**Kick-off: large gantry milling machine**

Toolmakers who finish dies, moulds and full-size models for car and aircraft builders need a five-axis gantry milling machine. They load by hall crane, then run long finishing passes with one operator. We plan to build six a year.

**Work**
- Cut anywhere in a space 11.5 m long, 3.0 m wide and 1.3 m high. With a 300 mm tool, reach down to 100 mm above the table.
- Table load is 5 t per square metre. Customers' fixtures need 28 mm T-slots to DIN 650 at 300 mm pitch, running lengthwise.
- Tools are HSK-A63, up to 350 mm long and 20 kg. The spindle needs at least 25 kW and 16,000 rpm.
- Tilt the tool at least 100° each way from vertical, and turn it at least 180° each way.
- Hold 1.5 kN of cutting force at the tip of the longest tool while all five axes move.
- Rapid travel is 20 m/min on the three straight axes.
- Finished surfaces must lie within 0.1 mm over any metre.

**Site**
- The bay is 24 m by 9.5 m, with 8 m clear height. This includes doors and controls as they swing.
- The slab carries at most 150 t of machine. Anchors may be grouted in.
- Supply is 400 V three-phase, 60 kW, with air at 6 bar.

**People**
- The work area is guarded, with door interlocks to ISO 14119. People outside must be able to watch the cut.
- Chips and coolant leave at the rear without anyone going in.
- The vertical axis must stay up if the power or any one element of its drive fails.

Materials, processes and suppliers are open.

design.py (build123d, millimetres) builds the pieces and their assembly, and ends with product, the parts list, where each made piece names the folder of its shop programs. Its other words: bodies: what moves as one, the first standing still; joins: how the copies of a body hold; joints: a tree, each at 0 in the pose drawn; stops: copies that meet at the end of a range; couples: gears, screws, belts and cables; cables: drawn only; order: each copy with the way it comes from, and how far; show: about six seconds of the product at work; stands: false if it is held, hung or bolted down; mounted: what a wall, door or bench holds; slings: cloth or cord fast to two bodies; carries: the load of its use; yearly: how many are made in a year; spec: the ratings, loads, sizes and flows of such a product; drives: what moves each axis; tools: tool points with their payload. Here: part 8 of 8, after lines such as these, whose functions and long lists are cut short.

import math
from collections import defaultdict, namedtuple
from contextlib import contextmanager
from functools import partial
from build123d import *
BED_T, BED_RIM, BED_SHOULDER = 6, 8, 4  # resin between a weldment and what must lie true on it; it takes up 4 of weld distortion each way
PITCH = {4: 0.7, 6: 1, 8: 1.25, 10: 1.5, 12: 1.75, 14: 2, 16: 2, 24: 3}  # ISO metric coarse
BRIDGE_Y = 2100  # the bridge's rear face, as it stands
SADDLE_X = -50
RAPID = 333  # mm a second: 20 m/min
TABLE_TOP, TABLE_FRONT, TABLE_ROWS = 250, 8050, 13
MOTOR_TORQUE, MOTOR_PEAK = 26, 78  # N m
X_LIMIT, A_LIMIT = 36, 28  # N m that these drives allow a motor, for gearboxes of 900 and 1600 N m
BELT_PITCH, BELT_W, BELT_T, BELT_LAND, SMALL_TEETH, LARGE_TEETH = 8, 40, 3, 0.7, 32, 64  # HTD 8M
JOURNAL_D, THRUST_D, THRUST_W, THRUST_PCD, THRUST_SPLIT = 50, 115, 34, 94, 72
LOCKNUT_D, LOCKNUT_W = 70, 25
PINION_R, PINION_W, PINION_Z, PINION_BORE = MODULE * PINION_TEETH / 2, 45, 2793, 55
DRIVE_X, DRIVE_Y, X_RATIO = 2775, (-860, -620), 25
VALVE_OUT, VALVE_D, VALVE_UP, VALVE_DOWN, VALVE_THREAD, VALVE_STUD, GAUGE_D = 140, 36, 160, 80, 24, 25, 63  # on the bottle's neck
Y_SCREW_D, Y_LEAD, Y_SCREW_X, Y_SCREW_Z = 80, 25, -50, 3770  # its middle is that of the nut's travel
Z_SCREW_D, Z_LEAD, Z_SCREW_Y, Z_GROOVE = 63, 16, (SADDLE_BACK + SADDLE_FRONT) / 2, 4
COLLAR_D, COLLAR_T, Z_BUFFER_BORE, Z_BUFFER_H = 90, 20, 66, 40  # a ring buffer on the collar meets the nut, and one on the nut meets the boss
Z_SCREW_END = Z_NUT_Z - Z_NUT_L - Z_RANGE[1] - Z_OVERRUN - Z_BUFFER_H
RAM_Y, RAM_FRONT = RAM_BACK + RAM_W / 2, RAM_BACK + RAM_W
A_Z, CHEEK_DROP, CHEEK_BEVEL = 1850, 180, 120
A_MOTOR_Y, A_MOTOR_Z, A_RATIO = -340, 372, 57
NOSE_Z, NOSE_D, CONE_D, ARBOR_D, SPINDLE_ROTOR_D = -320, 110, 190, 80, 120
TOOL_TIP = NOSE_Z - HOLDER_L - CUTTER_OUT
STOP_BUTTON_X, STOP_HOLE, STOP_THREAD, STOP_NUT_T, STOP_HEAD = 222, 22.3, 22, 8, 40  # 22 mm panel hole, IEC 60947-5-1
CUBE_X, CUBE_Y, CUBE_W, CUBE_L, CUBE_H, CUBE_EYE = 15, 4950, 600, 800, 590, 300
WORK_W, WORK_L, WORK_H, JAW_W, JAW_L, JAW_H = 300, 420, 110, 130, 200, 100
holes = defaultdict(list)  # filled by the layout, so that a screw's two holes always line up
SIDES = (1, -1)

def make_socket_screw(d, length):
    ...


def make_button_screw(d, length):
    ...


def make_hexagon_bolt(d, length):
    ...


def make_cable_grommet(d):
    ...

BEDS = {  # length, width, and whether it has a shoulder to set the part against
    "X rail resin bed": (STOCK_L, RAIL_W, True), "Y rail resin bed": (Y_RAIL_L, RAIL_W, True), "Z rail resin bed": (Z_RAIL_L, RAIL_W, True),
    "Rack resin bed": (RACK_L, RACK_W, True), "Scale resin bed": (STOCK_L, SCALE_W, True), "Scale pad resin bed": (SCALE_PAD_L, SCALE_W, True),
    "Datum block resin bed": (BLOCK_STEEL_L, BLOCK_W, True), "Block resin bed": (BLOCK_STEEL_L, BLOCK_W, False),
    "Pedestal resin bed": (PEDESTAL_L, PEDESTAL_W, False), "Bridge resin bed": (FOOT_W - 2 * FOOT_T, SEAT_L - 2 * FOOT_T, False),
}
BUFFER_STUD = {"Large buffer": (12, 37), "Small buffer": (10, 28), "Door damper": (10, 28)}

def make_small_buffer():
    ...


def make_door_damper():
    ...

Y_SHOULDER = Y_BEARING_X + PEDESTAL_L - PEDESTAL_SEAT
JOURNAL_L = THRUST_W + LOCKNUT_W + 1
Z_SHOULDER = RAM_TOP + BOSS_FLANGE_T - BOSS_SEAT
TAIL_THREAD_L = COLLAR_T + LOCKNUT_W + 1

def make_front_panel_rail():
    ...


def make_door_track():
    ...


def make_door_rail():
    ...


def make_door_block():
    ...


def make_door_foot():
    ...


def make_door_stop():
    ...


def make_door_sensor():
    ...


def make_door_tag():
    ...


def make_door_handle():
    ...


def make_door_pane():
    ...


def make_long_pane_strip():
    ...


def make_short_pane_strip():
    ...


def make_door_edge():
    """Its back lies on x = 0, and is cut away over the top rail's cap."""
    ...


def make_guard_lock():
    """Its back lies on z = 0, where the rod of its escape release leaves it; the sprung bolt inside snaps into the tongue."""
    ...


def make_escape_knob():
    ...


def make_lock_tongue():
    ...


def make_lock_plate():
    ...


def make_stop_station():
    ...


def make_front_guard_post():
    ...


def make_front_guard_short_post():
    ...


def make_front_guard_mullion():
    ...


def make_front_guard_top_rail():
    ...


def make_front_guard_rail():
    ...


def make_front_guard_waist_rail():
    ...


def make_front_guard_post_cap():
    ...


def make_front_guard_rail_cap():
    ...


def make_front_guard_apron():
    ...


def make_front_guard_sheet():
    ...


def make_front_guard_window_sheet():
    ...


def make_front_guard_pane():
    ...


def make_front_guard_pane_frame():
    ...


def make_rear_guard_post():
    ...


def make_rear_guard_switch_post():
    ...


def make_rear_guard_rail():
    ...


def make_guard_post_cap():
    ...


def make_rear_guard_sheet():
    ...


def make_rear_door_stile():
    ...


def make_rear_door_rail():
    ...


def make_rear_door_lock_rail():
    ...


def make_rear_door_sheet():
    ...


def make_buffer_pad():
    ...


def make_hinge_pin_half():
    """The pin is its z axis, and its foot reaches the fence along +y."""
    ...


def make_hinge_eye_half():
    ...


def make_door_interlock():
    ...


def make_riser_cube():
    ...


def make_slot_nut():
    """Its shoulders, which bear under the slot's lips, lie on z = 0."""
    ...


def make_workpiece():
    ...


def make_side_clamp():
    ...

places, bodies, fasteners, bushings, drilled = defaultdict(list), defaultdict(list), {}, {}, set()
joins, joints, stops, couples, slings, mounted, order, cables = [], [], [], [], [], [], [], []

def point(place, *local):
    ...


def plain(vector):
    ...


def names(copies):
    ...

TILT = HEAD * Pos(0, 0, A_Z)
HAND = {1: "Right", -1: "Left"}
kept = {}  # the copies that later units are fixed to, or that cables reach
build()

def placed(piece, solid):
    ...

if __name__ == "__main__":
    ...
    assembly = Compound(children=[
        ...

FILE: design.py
        *placed("Front panel rail", make_front_panel_rail()),  # Front panel rail
        *placed("Guard post cap", make_guard_post_cap()),  # Guard post cap
        *placed("Front guard window sheet", make_front_guard_window_sheet()),  # Front guard window sheet
        *placed("Front guard sheet", make_front_guard_sheet()),  # Front guard sheet
        *placed("Front guard pane", make_front_guard_pane()),  # Front guard pane
        *placed("Front guard pane frame", make_front_guard_pane_frame()),  # Front guard pane frame
        *placed("Button screw M6x16", make_button_screw(6, 16)),  # Button screw M6x16
        *placed("Guard lock", make_guard_lock()),  # Guard lock
        *placed("Escape knob", make_escape_knob()),  # Escape knob
        *placed("Door sensor", make_door_sensor()),  # Door sensor
        *placed("Door track", make_door_track()),  # Door track
        *placed("Door rail", make_door_rail()),  # Door rail
        *placed("Front guard post", make_front_guard_post()),  # Front guard post
        *placed("Front guard short post", make_front_guard_short_post()),  # Front guard short post
        *placed("Front guard rail", make_front_guard_rail()),  # Front guard rail
        *placed("Front guard waist rail", make_front_guard_waist_rail()),  # Front guard waist rail
        *placed("Front guard mullion", make_front_guard_mullion()),  # Front guard mullion
        *placed("Front guard top rail", make_front_guard_top_rail()),  # Front guard top rail
        *placed("Front guard post cap", make_front_guard_post_cap()),  # Front guard post cap
        *placed("Front guard rail cap", make_front_guard_rail_cap()),  # Front guard rail cap
        *placed("Front guard apron", make_front_guard_apron()),  # Front guard apron
        *placed("Door handle", make_door_handle()),  # Door handle
        *placed("Door foot", make_door_foot()),  # Door foot
        *placed("Door block", make_door_block()),  # Door block
        *placed("Door pane", make_door_pane()),  # Door pane
        *placed("Long pane strip", make_long_pane_strip()),  # Long pane strip
        *placed("Short pane strip", make_short_pane_strip()),  # Short pane strip
        *placed("Door edge", make_door_edge()),  # Door edge
        *placed("Lock tongue", make_lock_tongue()),  # Lock tongue
        *placed("Door tag", make_door_tag()),  # Door tag
        *placed("Door stop", make_door_stop()),  # Door stop
        *placed("Small buffer", make_small_buffer()),  # Small buffer
        *placed("Socket screw M12x120", make_socket_screw(12, 120)),  # Socket screw M12x120
        *placed("Door damper", make_door_damper()),  # Door damper
        *placed("Rear guard post", make_rear_guard_post()),  # Rear guard post
        *placed("Rear guard switch post", make_rear_guard_switch_post()),  # Rear guard switch post
        *placed("Rear guard rail", make_rear_guard_rail()),  # Rear guard rail
        *placed("Rear guard sheet", make_rear_guard_sheet()),  # Rear guard sheet
        *placed("Door interlock", make_door_interlock()),  # Door interlock
        *placed("Lock plate", make_lock_plate()),  # Lock plate
        *placed("Stop station", make_stop_station()),  # Stop station
        *placed("Hinge pin half", make_hinge_pin_half()),  # Hinge pin half
        *placed("Buffer pad", make_buffer_pad()),  # Buffer pad
        *placed("Rear door stile", make_rear_door_stile()),  # Rear door stile
        *placed("Rear door rail", make_rear_door_rail()),  # Rear door rail
        *placed("Rear door lock rail", make_rear_door_lock_rail()),  # Rear door lock rail
        *placed("Rear door sheet", make_rear_door_sheet()),  # Rear door sheet
        *placed("Hinge eye half", make_hinge_eye_half()),  # Hinge eye half
        *placed("Slot nut", make_slot_nut()),  # Slot nut
        *placed("Riser cube", make_riser_cube()),  # Riser cube
        *placed("Hexagon bolt M24x80", make_hexagon_bolt(24, 80)),  # Hexagon bolt M24x80
        *placed("Workpiece", make_workpiece()),  # Workpiece
        *placed("Side clamp", make_side_clamp()),  # Side clamp
        *placed("Cable grommet 12", make_cable_grommet(12)),  # Cable grommet 12
        *placed("Cable grommet 14", make_cable_grommet(14)),  # Cable grommet 14
        *placed("Cable grommet 28", make_cable_grommet(28)),  # Cable grommet 28
        *placed("Cable grommet 8", make_cable_grommet(8)),  # Cable grommet 8
        *placed("Cable grommet 24", make_cable_grommet(24)),  # Cable grommet 24
        *placed("Cable grommet 6", make_cable_grommet(6)),  # Cable grommet 6
        *placed("Cable grommet 20", make_cable_grommet(20)),  # Cable grommet 20
    ])

# ================================================================ product
CREAM, BLUE, PALE_BLUE, DARK, GREY = "#c9c9ae paint", "#1c62a3 paint", "#2f8fc4 paint", "#2b2e31 paint", "#b4b8b0 paint"
PLATE, SHEET_STEEL, BAR = "structural steel S355", "mild steel S235", "steel C45"

MADE = {  # (material, finish): pieces
    ("cast iron", "cast iron"): "Table middle plate, Table side plate",
    (SHEET_STEEL, "#62625c paint"): "Chip channel, Auger plate, Floor bearer, Floor plate, Door track, Door stop",
    (SHEET_STEEL, "zinc steel"): "Floor grating, Junction mounting plate, Fluid mounting plate",
    (PLATE, CREAM): "Wall base plate, Wall top plate, Wall rib, Wall joint plate, Wall end rib, Wall wide plate, Wall plain plate, Wall feed plate, Wall narrow plate, Wall window plate, Wall open plate, "
                    "Wall strip, Wall pad, Wall port cover, Wall end plate, End stop, Trip dog, Trough post, Trough post cap, Trough gusset, Carrier trough, Glide rail, "
                    "Pendant shelf, Pendant shelf cap, Pendant mast, Pendant mast cap",
    (SHEET_STEEL, CREAM): "Band cover, Skirt cover, Window grid, Window frame, Window blank, Front guard sheet, Front guard window sheet, Front guard pane frame, Front panel lock post, Lock plate, "
                          "Front panel post, Front panel rail, Rear guard post, Rear guard switch post, Guard post cap, Rear guard rail, Rear guard sheet, Buffer pad, Rear door sheet",
    ("PC", "clear"): "Window pane, Front guard pane, Door pane",
    (PLATE, BLUE): "Right foot sole, Left foot sole, Right foot deck, Left foot deck, Foot side, Foot end, Foot rib, Bridge rear middle, Bridge rear right, Bridge rear left, "
                   "Bridge front middle, Bridge front right, Bridge front left, Bridge roof left, Bridge roof middle, Bridge roof right, Bridge belly, Bridge bevel, Bridge diaphragm, Bridge knee diaphragm, Bridge haunch diaphragm, "
                   "Bridge end plate, Bridge seat, Lifting tube, Rail bar, Bridge lip, Carrier kerb, Carrier pad, Small carrier pad, Cable riser, Cable duct, Cable duct cap, Carrier arm, Carrier arm cap, "
                   "Carrier arm gusset, Bottle cradle, Curtain end plate, Y striker, Y trip dog, Pedestal pad, Y motor plate, Saddle back, Saddle front, Saddle web, Saddle top, "
                   "Saddle bottom, Carrier beam, Carrier beam foot, Carrier beam cap, Ram back, Ram side, Ram front, Ram rib, Ram foot, Ram top, Z motor plate, Z motor stand, "
                   "Z trip dog, Z stop collar, Head flange, Sensor shelf, Cable tray, Upper curtain rail, Lower curtain rail, Saddle inner web, Nut shelf, Tail bracket, Tail pad, "
                   "Brake plate, Brake stand, Plunger tower, Plunger tower cap",
    (SHEET_STEEL, BLUE): "Wing slope cover, Wing front cover, Ram hatch, Hood floor, Hood rear, Hood right side, Hood left side, Hood corner, Hood front, Hood roof, Hood hatch frame, Hood crown, "
                         "Hood nose side, Hood chin, Hood carrier pad, Front guard post, Front guard short post, Front guard mullion, Front guard top rail, Front guard rail, "
                         "Front guard post cap, Front guard rail cap, Front guard apron, Door foot, Rear door stile, Rear door rail, Rear door lock rail, Front guard waist rail, Long pane strip, Short pane strip, "
                         "Manway cover, Carrier beam cover, Hood left floor, Hood hanger, Hood recess side, Hood recess end, Hood recess top",
    (SHEET_STEEL, PALE_BLUE): "Boom foot, Boom lug, Boom, Boom cap, Boom knee, Boom drop, Hanger collar, Hanger tube, Hanger flange",
    (SHEET_STEEL, DARK): "Motor housing, Motor housing front, Motor housing side, Fork throat lid, Cheek lid, Belt guard, Belt guard end, Motor pod, Motor pod end, Pendant back, Pendant face, Pendant side",
    (PLATE, DARK): "Fork top, Fork cheek, Cheek frame, Fork front wall, Fork rear wall, Tilt drive plate",
    (PLATE, "#77756b paint"): "Spindle housing nose, Spindle housing tail, Spindle housing side, Spindle housing drive side, Spindle housing face, Spindle housing rib",
    (BAR, "blackened steel"): "Screw pedestal, Nut bracket, Fork shaft, Centring ring, Trunnion, Trunnion shim, Pulley end disc",
    (BAR, "#d6a21c paint"): "Screw boss",
    ("FR4", "green"): "Sensor board",
}

MOTOR = "servomotor 5.4 kW, 26 N m at 2000 rpm, 3000 rpm at most, with 60 N m holding brake and absolute encoder"
GEARBOX, RACK_SET = "planetary gearbox 25:1, 900 N m", "rack and pinion set, 13.33 pitch, hardened and ground, with oiling pinion"
REDUCER, SPINDLE = "cycloidal reducer 57:1, 1600 N m, with output bearing", "motor spindle 30 kW 72 N m 18000 rpm HSK-A63, water-cooled, with four coolant jets"
THRUST, CYLINDER = "double-row axial angular contact ball bearing 50 x 115 x 34", "hydraulic plunger cylinder 50 x 1550, 160 bar, with hose-burst valve"
TORQUE_MOTOR, FORK_CLAMP = "frameless torque motor 385 x 270, 1350 N m, water-cooled", "hydraulic disc clamp 385 x 40 with 320 disc, 4000 N m at 60 bar"
SLEWING, TILT_BEARING = "crossed roller bearing 350 x 540 x 45, sealed", "crossed roller bearing 115 x 240 x 28, sealed"
RESIN_DENSITY = 2e-6  # kg per mm3
LAMP = "tubular machine lamp 24 V 60 W IP67"
AUGER_MOTOR, SCREW_BRAKE = "geared motor 400 V 0.75 kW, 320 N m at 20 rpm, IP67", "spring-applied safety brake 24 V 85 W, 160 N m"
TAIL_BEARING, UNION = "cylindrical roller bearing NU 206 C3, 30 x 62 x 16", "rotary union with five ports and a slip ring, 4 x 100 A 600 V and 20 signal ways"
BOUGHT = {  # piece: name, material, finish, kilograms
    "Levelling anchor": ("levelling wedge with M24 socket, grouted in", "steel", "zinc steel", 9),
    "Table jack": ("levelling jack 185 high with M16 socket, 100 kN, grouted in", "steel", "zinc steel", 6),
    "Chip auger": ("chip auger section 180 x 5800, 200 pitch", "steel", "steel", 110),
    "Auger motor case": (AUGER_MOTOR, "cast iron", GREY, 32), "Auger motor output": (AUGER_MOTOR, "steel", "steel", 5.5),
    "Lamp tube": (LAMP, "PC", "white plastic", 3), "Lamp cap": (LAMP, "aluminium", "dark grey plastic", 0.6),
    "Lamp junction box": ("lamp junction box IP66 with terminals", "aluminium", DARK, 1.5),
    "Handwheel unit": ("hand-held handwheel unit 24 V with enabling button and emergency stop", "ABS", DARK, 0.9),
    "Supply connector box": ("heavy-duty connector box 600 V 125 A with three multipole sockets, earth stud and six hose couplings", "aluminium", GREY, 7),
    "X rail": ("roller guide size 55, X", "steel", "steel", 96), "X block": ("roller guide size 55, X", "steel", "steel", 6.5),
    "Y rail": ("roller guide size 55, Y", "steel", "steel", 78), "Y block": ("roller guide size 55, Y", "steel", "steel", 6.5),
    "Z rail": ("roller guide size 55, Z", "steel", "steel", 46), "Z block": ("roller guide size 55, Z", "steel", "steel", 6.5),
    "X scale": ("sealed linear scale, X", "aluminium", "aluminium", 14), "X read head": ("sealed linear scale, X", "aluminium", "aluminium", 0.3),
    "Y scale": ("sealed linear scale, Y", "aluminium", "aluminium", 9), "Y read head": ("sealed linear scale, Y", "aluminium", "aluminium", 0.8),
    "Z scale": ("sealed linear scale, Z", "aluminium", "aluminium", 3.5), "Z read head": ("sealed linear scale, Z", "aluminium", "aluminium", 0.5),
    "Limit switch": ("inductive limit switch 24 V, 10 mm range", "PBT", "black plastic", 0.2),
    "X limit switch": ("inductive limit switch 24 V, 10 mm range, tapped metal case", "aluminium", "black paint", 0.3),
    "Oil distributor": ("metering oil distributor, five outlets", "aluminium", "aluminium", 0.4),
    "Foot oil distributor": ("metering oil distributor, five outlets, tapped", "aluminium", "aluminium", 0.4),
    "Motor washer": ("large washer M12, ISO 7093", "steel", "zinc steel", 0.022),
    "Large buffer": ("rubber buffer 75 x 50 with M12 stud", "rubber", "black rubber", 0.4), "Small buffer": ("rubber buffer 50 x 50 with M10 stud", "rubber", "black rubber", 0.2),
    "Servomotor case": (MOTOR, "aluminium", "black paint", 28), "Servomotor rotor": (MOTOR, "steel", "steel", 13),
    "Small pulley": ("timing pulley HTD 8M, 32 teeth, flanged", "steel", "blackened steel", 1.6), "Large pulley": ("timing pulley HTD 8M, 64 teeth", "steel", "blackened steel", 7),
    "Tilt pulley": ("timing pulley HTD 8M, 32 teeth", "steel", "blackened steel", 1.4),
    "Feed belt": ("timing belt HTD 920-8M-40", "rubber", "black rubber", 0.2), "Tilt belt": ("timing belt HTD 1264-8M-40", "rubber", "black rubber", 0.3),
    "Screw bearing inner ring": (THRUST, "steel", "steel", 0.6), "Screw bearing outer ring": (THRUST, "steel", "steel", 1.4),
    "Screw locknut": ("precision locknut M50x1.5", "steel", "blackened steel", 0.35),
    "Rack": (RACK_SET, "steel", "steel", 22), "Pinion": (RACK_SET, "steel", "steel", 3.6),
    "Felt pinion": (RACK_SET, "felt", "grey felt", 0.05), "Felt pinion axle": (RACK_SET, "steel", "steel", 0.2),
    "Gearbox case": (GEARBOX, "cast iron", GREY, 30), "Gearbox output": (GEARBOX, "steel", "steel", 14), "Gearbox input": (GEARBOX, "steel", "steel", 2),
    "Pleated way cover rear": ("pleated way cover 1100 x 170 with end frames, rear", "fabric", "black fabric", 45),
    "Pleated way cover front": ("pleated way cover 1100 x 170 with end frames, front", "fabric", "black fabric", 45),
    "Pleated way cover right": ("pleated way cover 1385 high with end frames, right", "fabric", "black fabric", 20),
    "Pleated way cover left": ("pleated way cover 1385 high with end frames, left", "fabric", "black fabric", 20),
    "Nitrogen bottle": ("nitrogen back-up bottle 50 l, 200 bar", "steel", "#d9481c paint", 70),
    "Charging valve": ("gas charging valve 250 bar with gauge, M24 stud", "brass", "brass", 2.5),
    "Signal column": ("signal column 24 V 5 W with foot", "PC", "grey plastic", 0.4),
    "Bottle strap": ("pipe clamp half, 240 bore, 40 x 5", "steel", "#6d7f96 paint", 0.8),
    "Rating plate": ("blank rating plate, self-adhesive", "aluminium", "white paint", 0.06),
    "Axis plate": ("blank axis plate, self-adhesive", "aluminium", "white paint", 0.035),
    "Junction box": ("sheet steel enclosure 560 x 790 x 300 IP66", "steel", GREY, 19), "Junction box door": ("sheet steel enclosure 560 x 790 x 300 IP66", "steel", GREY, 8),
    "Fluid cabinet": ("sheet steel enclosure 830 x 940 x 300 IP55", "steel", BLUE, 28), "Fluid cabinet door": ("sheet steel enclosure 830 x 940 x 300 IP55", "steel", BLUE, 13),
    "Board spacer": ("spacer sleeve 8 x 4.5 x 10", "PA6", "white plastic", 0.001),
    "Power terminals": ("32 terminal blocks 1000 V 101 A on a top-hat rail", "PA6", "grey plastic", 1.8),
    "Control terminals": ("64 terminal blocks 500 V 32 A on a top-hat rail", "PA6", "grey plastic", 0.9),
    "Earth bar": ("earth bar with 16 clamps", "brass", "brass", 1.5),
    "Encoder hub": ("encoder hub 24 V, sixteen M12 sockets", "aluminium", "black plastic", 1.2),
    "Balance accumulator": ("bladder accumulator 10 l, 210 bar, for a back-up bottle", "steel", "#d9481c paint", 32),
    "Safety block": ("accumulator safety block DN 20 with relief valve, drain, pressure switch and holding valve: seat valve 100 l/min, tight both ways, spring-closed in 0.1 s, 24 V 30 W, with 50 bar relief past it", "steel", "black paint", 17),
    "Way oil pump": ("central lubrication pump 24 V 60 W, 10 l, with level switch", "aluminium", GREY, 14),
    "Floodlight": ("floodlight 24 V 100 W IP65 with bracket", "aluminium", "black paint", 4),
    "Y ball screw": ("ball screw 80 x 25 with preloaded nut", "steel", "steel", 155), "Y ball nut": ("ball screw 80 x 25 with preloaded nut", "steel", "steel", 13),
    "Z ball screw": ("ball screw 63 x 16 with preloaded nut", "steel", "chrome", 42), "Z ball nut": ("ball screw 63 x 16 with preloaded nut", "steel", "steel", 8),
    "Z buffer": ("ring buffer 90 x 66 x 40", "rubber", "black rubber", 0.14),
    "Tail bearing inner ring": (TAIL_BEARING, "steel", "steel", 0.1), "Tail bearing outer ring": (TAIL_BEARING, "steel", "steel", 0.12),
    "Screw brake case": (SCREW_BRAKE, "steel", "zinc steel", 14), "Screw brake rotor": (SCREW_BRAKE, "steel", "steel", 2),
    "Water manifold": ("water manifold, feed and return, two branches each with flow regulator", "aluminium", "aluminium", 2.4),
    "Balance cylinder barrel": (CYLINDER, "steel", "black paint", 42), "Balance cylinder plunger": (CYLINDER, "steel", "chrome", 26),
    "Cable carrier chain X": ("gliding cable carrier 350 x 90, radius 225, 77 links, with glide shoes and end brackets", "PA6-GF30", "#23241f plastic", 60),
    "Cable carrier chain Y": ("cable carrier 180 x 90, radius 165, with end brackets", "PA6-GF30", "#23241f plastic", 13),
    "Cable carrier chain Z": ("cable carrier 350 x 90, radius 225, with end brackets", "PA6-GF30", "#23241f plastic", 24),
    "Slewing bearing inner ring": (SLEWING, "steel", "steel", 27), "Slewing bearing outer ring": (SLEWING, "steel", "blackened steel", 23),
    "Torque motor stator": (TORQUE_MOTOR, "steel", "steel", 95), "Torque motor rotor": (TORQUE_MOTOR, "steel", "steel", 52),
    "Fork brake": (FORK_CLAMP, "steel", "steel", 17), "Fork brake disc": (FORK_CLAMP, "steel", "steel", 4),
    "Encoder ring": ("absolute ring encoder 240", "stainless steel", "steel", 4), "Encoder head": ("absolute ring encoder 240", "aluminium", "black plastic", 0.2),
    "Motor fan": ("fan 24 V 40 W with finger guard", "aluminium", DARK, 2),
    "Tilt bearing inner ring": (TILT_BEARING, "steel", "steel", 3), "Tilt bearing outer ring": (TILT_BEARING, "steel", "steel", 3.8),
    "Lip seal": ("shaft seal 165 x 190 x 13", "rubber NBR", "black rubber", 0.15),
    "Tilt reducer case": (REDUCER, "steel", "steel", 9), "Tilt reducer output": (REDUCER, "steel", "steel", 21), "Tilt reducer input": (REDUCER, "steel", "steel", 3),
    "Motor spindle case": (SPINDLE, "steel", "steel", 72), "Motor spindle shaft": (SPINDLE, "steel", "steel", 26),
    "Rotary union stator": (UNION, "aluminium", "aluminium", 7), "Rotary union rotor": (UNION, "stainless steel", "steel", 6),
    "Tilt stop pad": ("wedge buffer 160 x 40", "TPU", "black rubber", 0.2),
    "Tool holder": ("shrink-fit chuck HSK-A63, 25 x 190", "steel", "steel", 3), "Ball end mill": ("ball-nose cutter 25 with carbide insert", "steel", "steel", 0.55),
    "Door interlock": ("coded guard door switch 24 V, two channels, 30 mm range", "PBT", "black plastic", 0.2),
    "Door sensor": ("flat coded guard door switch 24 V, two channels, 12 mm range", "PBT", "black plastic", 0.1), "Door tag": ("coded tag for guard door switches, self-adhesive", "PBT", "black plastic", 0.01),
    "Guard lock": ("guard lock 24 V, spring-locked, 2500 N, two channels, with escape release", "aluminium", "red paint", 0.9), "Escape knob": ("mushroom knob 40, 12 bore", "aluminium", "red paint", 0.06),
    "Lock tongue": ("straight tongue for guard locks", "stainless steel", "steel", 0.07),
    "Stop station": ("emergency stop and reset station 24 V IP65", "aluminium", "yellow paint", 0.5),
    "Park lock": ("holding magnet 24 V 500 N with coded safety sensor", "aluminium", "black paint", 0.3),
    "Mode switch": ("key switch 22 mm, automatic and set-up", "PA6", "black plastic", 0.08),
    "Door damper": ("hydraulic door damper 50 x 50 with M10 stud, 30 J", "steel", "blackened steel", 0.4),
    "Door edge": ("hollow rubber door edge 80 x 15", "rubber EPDM", "black rubber", 1.6),
    "Door rail": ("roller guide size 55, door", "steel", "steel", 61), "Door block": ("roller guide size 55, door", "steel", "steel", 6.5),
    "Door handle": ("weld-on bar handle 300", "steel", "black paint", 0.9),
    "Hinge pin half": ("weld-on gate hinge, 16 pin", "steel", "zinc steel", 0.8), "Hinge eye half": ("weld-on gate hinge, 16 pin", "steel", "zinc steel", 0.7),
    "Arm swivel inner ring": ("support arm swivel 176, 50 bore, 1500 N m", "steel", "steel", 2), "Arm swivel outer ring": ("support arm swivel 176, 50 bore, 1500 N m", "steel", PALE_BLUE, 2.8),
    "Operator screen": ("CNC operator screen 19 inch 24 V 60 W", "aluminium", "black plastic", 6), "Operator keyboard": ("CNC keyboard and machine panel 24 V", "aluminium", "grey plastic", 3),
    "Emergency stop": ("emergency stop button 22 mm, two break contacts", "PA6", "red plastic", 0.08), "Stop button nut": ("fixing nut M22x1 for push buttons", "PA6", "black plastic", 0.004),
    **{piece: (f"rubber grommet for {piece.split()[-1]} mm cable", "rubber", "black rubber", 0.002) for piece in places if piece.startswith("Cable grommet")},

    **{piece: ("steel-filled epoxy resin for machine seats, 150 MPa, poured in place", "resin", "dark grey plastic", length * w * BED_T * RESIN_DENSITY) for piece, (length, w, _) in BEDS.items()},
    "Riser cube": ("riser cube 600 x 800 x 590", "cast iron", "#2f5a26 paint", 900), "Workpiece": ("aluminium block", "aluminium", "aluminium", 37),
    "Side clamp": ("side clamp", "steel", "blackened steel", 13), "Slot nut": ("nut for T-slots M24 x 28, DIN 508", "steel", "blackened steel", 0.3),
}
STANDARDS = {"Socket screw": "ISO4762 M", "Button screw": "ISO7380 M", "Hexagon bolt": "ISO4017 M", "Dowel": "ISO2338 "}
PROPS = ("Workpiece",)


def thread(male, d, start, end, pitch=None):
    return {"male": male, "d": d, "pitch": pitch or PITCH[d], "from": plain(start), "to": plain(end)}


def locknut_thread(start, way):
    return thread(True, JOURNAL_D, (0, 0, way * (start + THRUST_W - 1)), (0, 0, way * (start + JOURNAL_L)), 1.5)


THREADS = {
    "Screw locknut": [thread(False, JOURNAL_D, (0, 0, 0), (0, 0, LOCKNUT_W), 1.5)],
    "Y ball screw": [locknut_thread(Y_SHOULDER, way) for way in SIDES],
    "Z ball screw": [locknut_thread(0, 1), thread(True, JOURNAL_D, *((0, 0, Z_SCREW_END - Z_SHOULDER - drop) for drop in (COLLAR_T - 1, TAIL_THREAD_L)), 1.5)],
    "Charging valve": [thread(True, VALVE_THREAD, (0, 0, 0), (0, 0, -VALVE_STUD))],
    **{piece: [thread(True, STOP_THREAD, (0, 0, 0), (0, 0, -2 * STOP_NUT_T), 1)] for piece in ("Emergency stop", "Mode switch")},
    "Stop button nut": [thread(False, STOP_THREAD, (0, 0, 0), (0, 0, STOP_NUT_T), 1)],
    **{piece: [thread(True, d, (0, 0, 0), (0, 0, -stud))] for piece, (d, stud) in BUFFER_STUD.items()},
}

pieces = {piece: {"folder": piece.lower().replace(" ", "_"), "material": material, "finish": finish} for (material, finish), listed in MADE.items() for piece in listed.split(", ")}
pieces |= {piece: {"bought": f"{STANDARDS[kind]}{d}x{length}"} for piece, (kind, d, length) in fasteners.items()}
pieces["Motor nut"] = {"bought": "ISO4032 M12"}
for piece, (name, material, finish, kilograms) in BOUGHT.items():
    pieces[piece] = {"bought": name, "material": material, "finish": finish, "grams": round(1000 * kilograms)}
    threads = THREADS.get(piece, []) + [thread(False, hole.d, hole.at, hole.at - hole.way * hole.depth) for hole in holes[piece] if hole.kind == "tapped"]
    if threads:
        pieces[piece]["threads"] = threads
    if piece in PROPS:
        pieces[piece]["prop"] = True
    if piece.endswith("belt"):
        pieces[piece]["flexible"] = True

EFFICIENCY = 0.9


def drive(joint, motor, gain, speed, motors=1, peak=MOTOR_PEAK):
    """gain: newtons or newton metres at the joint for each newton metre of one motor."""
    return {"joint": joint, "by": names(motor[:2]), "rated": round(motors * gain * MOTOR_TORQUE * EFFICIENCY), "peak": round(motors * gain * peak * EFFICIENCY), "speed": speed, "brake": True}


def screw_gain(lead):
    return LARGE_TEETH / SMALL_TEETH * 2000 * math.pi / lead


TO_WORK = CUBE_Y - BRIDGE_Y - RAM_Y
TO_CUT = TABLE_TOP + CUBE_H + WORK_H - A_Z - TOOL_TIP + 1

product = {
    "name": "High-rail gantry milling machine",
    "yearly": 6,
    "pieces": pieces,
    "bodies": {"frame": [], **{body: copies for body, copies in bodies.items() if body != "frame"}},
    # Welds are MAG: fillets of 0.7 x the thinner wall, covers stitched. The bevels of butt joints and the beads are not drawn
    # Wall modules, feet, bridge, saddle, ram, fork and spindle housing are stress-relieved at 580 C; only then are their flanges and bores finished and their holes drilled.
    # Guideways, racks, scales and the girder lie on resin beds, for the shop has no portal mill to cut their seats
    "joins": joins,
    "joints": joints,
    "stops": stops,
    "couples": couples,
    "slings": slings,
    "drives": [
        drive("X", kept["x motor", 1, "rear"], X_RATIO * 1000 / PINION_R, RAPID, motors=4, peak=X_LIMIT),
        drive("Y", kept["y motor"], screw_gain(Y_LEAD), RAPID),
        drive("Z", kept["z motor"], screw_gain(Z_LEAD), RAPID),  # the plungers carry the ram's 37 kN at 95 bar, within 8% over the stroke; if they or the belt fail, the screw's brake holds 63 kN; if the screw fails, the holding valve shuts their oil in
        {"joint": "C", "by": names(kept["c motor"]), "rated": 1350, "peak": 2400, "speed": 60, "brake": True},
        drive("A", kept["a motor"], A_RATIO, 60, peak=A_LIMIT),
        {"joint": "spindle", "by": names(kept["spindle"]), "rated": 72, "peak": 85, "speed": 18000 * 6},
        *({"joint": f"{HAND[side].lower()} auger", "by": names(kept["auger", side]), "rated": 320, "peak": 600, "speed": 20 * 6} for side in SIDES),
    ],
    "tools": [{"on": "Motor spindle shaft-1", "at": plain(point(TILT, 0, 0, NOSE_Z)), "payload_kg": 20}],
    # Supply rails. The CNC, drives, 24 V supply and safety relay stand in a cabinet of their own, which plugs into a box on the outside of each wall.
    #   400 V three-phase, fused at 100 A: isolator, filter and regenerative supply, which holds the 600 V DC link of the nine drives; a braking resistor stops them if the mains fail.
    #   A meter at the isolator lets the control slow the axes before the whole draw reaches 60 kW.
    #   400 V, 2 A each, by a motor starter that needs every door locked, with a standstill relay: the two augers, 14 mm cable from the boxes outside the walls.
    #   24 V, 60 A, fused by branch: seven motor brakes (8.4 A), the Z screw's brake (3.5 A), the holding valve (1.3 A), eight wall lamps (20 A), two floodlights (8 A).
    #   24 V, 10 A, fused by branch: pendant (2.5 A), oil pump (2.5 A), fan (1.7 A), sensor board (0.7 A, 1.1 A fuse of its own), locks (1.3 A), hub, signal column, handwheel unit.
    #   Every power cable has an earth core; the left wall is earthed at the connector box's stud, the right at its box, the bridge and all motors at the junction box's earth bar.
    # Seven trunks run through the X carrier to the junction box: X motors, 16 x 2.5 mm2; Y, Z and A motors, 12 x 2.5; C motor, 4 x 6; spindle, 4 x 16 (27 phases on 32 power terminals, 9 earth cores on the bar);
    # 24 V, 60 x 1 on 64 control terminals, with three cores a pole for the Z screw's brake and two for each floodlight;
    # feedback (to the hub, which takes 14 encoders and scales); signals (to the sensor board). From there:
    #   four X motors, Y, Z and A motor: a 15 A drive each (45 A peak), by a 14 mm hybrid cable with brake and encoder cores; a brake output each;
    #   C torque motor: a 30 A drive (56 A peak), 20 mm cable;
    #   spindle: a 65 A drive (85 A peak), 28 mm cable, and an 8 mm cable for encoder, thermistor and tool sensors; both end on the rotary union;
    #   two X scales, Y and Z scale, C and A ring encoder: a socket of the hub each, 8 mm screened cable;
    #   two X limit switches, Y and Z limit switch, oil level switch, balance pressure switch: sensor board inputs 1 to 6, 8 mm cable;
    #   the Z screw's brake: a safe brake output; the holding valve: a safe output, which drops out at standstill and when the Z scale and motor differ by 1 mm,
    #   by two 0.75 mm2 cores in the balance pressure switch's cable, which pass straight through the sensor board and the signal trunk;
    #   floodlights, oil pump, signal column and the A motor's fan: a PLC output each; 8 mm cable.
    # Wall lamps, handwheel unit, pendant, the three door switches with their locks, the rear stop station and the pendant's park lock hang on the boxes inside the walls.
    # The three stop buttons open the two channels of the safety relay: the drives brake, the holding brakes close, and the line contactor drops out.
    # Automatic running needs all doors locked and reset and the pendant parked; the locks get their 24 V only once spindle, axes and augers stand still.
    # With the key switch at set-up, the doors may stand open, and the axes run at 2 m/min while the handwheel's enabling button is held.
    # Chiller, hydraulic unit with its valves, coolant pump and air set stand beside the cabinet. Six hoses run from the connector box through the X and Z carriers:
    #   cooling water to the manifold and back; coolant to the jets; oil at 60 bar to the C clamp; oil to the tool release; purge air at 6 bar.
    "cables": cables,
    "order": order,
    "show": [
        {"move": {"X": TO_WORK, "Y": CUBE_X - SADDLE_X - WORK_W / 3, "spindle": 720}, "seconds": 1.2},
        {"move": {"Z": TO_CUT, "spindle": 1440}, "seconds": 0.6},
        {"move": {"Y": CUBE_X - SADDLE_X + WORK_W / 3, "spindle": 2880}, "seconds": 0.9, "steady": True},
        {"move": {"Z": 450, "Y": 1500, "A": 75, "spindle": 3600}, "seconds": 1.1},
        {"move": {"X": -1500, "Y": -1300, "C": 180, "A": -45, "spindle": 4320, "right auger": 160, "left auger": 160}, "seconds": 1.4},
        {"move": {"X": 0, "Y": 0, "Z": 0, "C": 0, "A": 0, "spindle": 5040}, "seconds": 1.2},
    ],
    "carries": [{"on": [kept["table", 0][2].name], "newtons": 50000}],  # 5 t a square metre
    "stands": False,
    "mounted": mounted,
    "spec": {"grams": 125e6, "volts": 400, "watts": 60000},
}
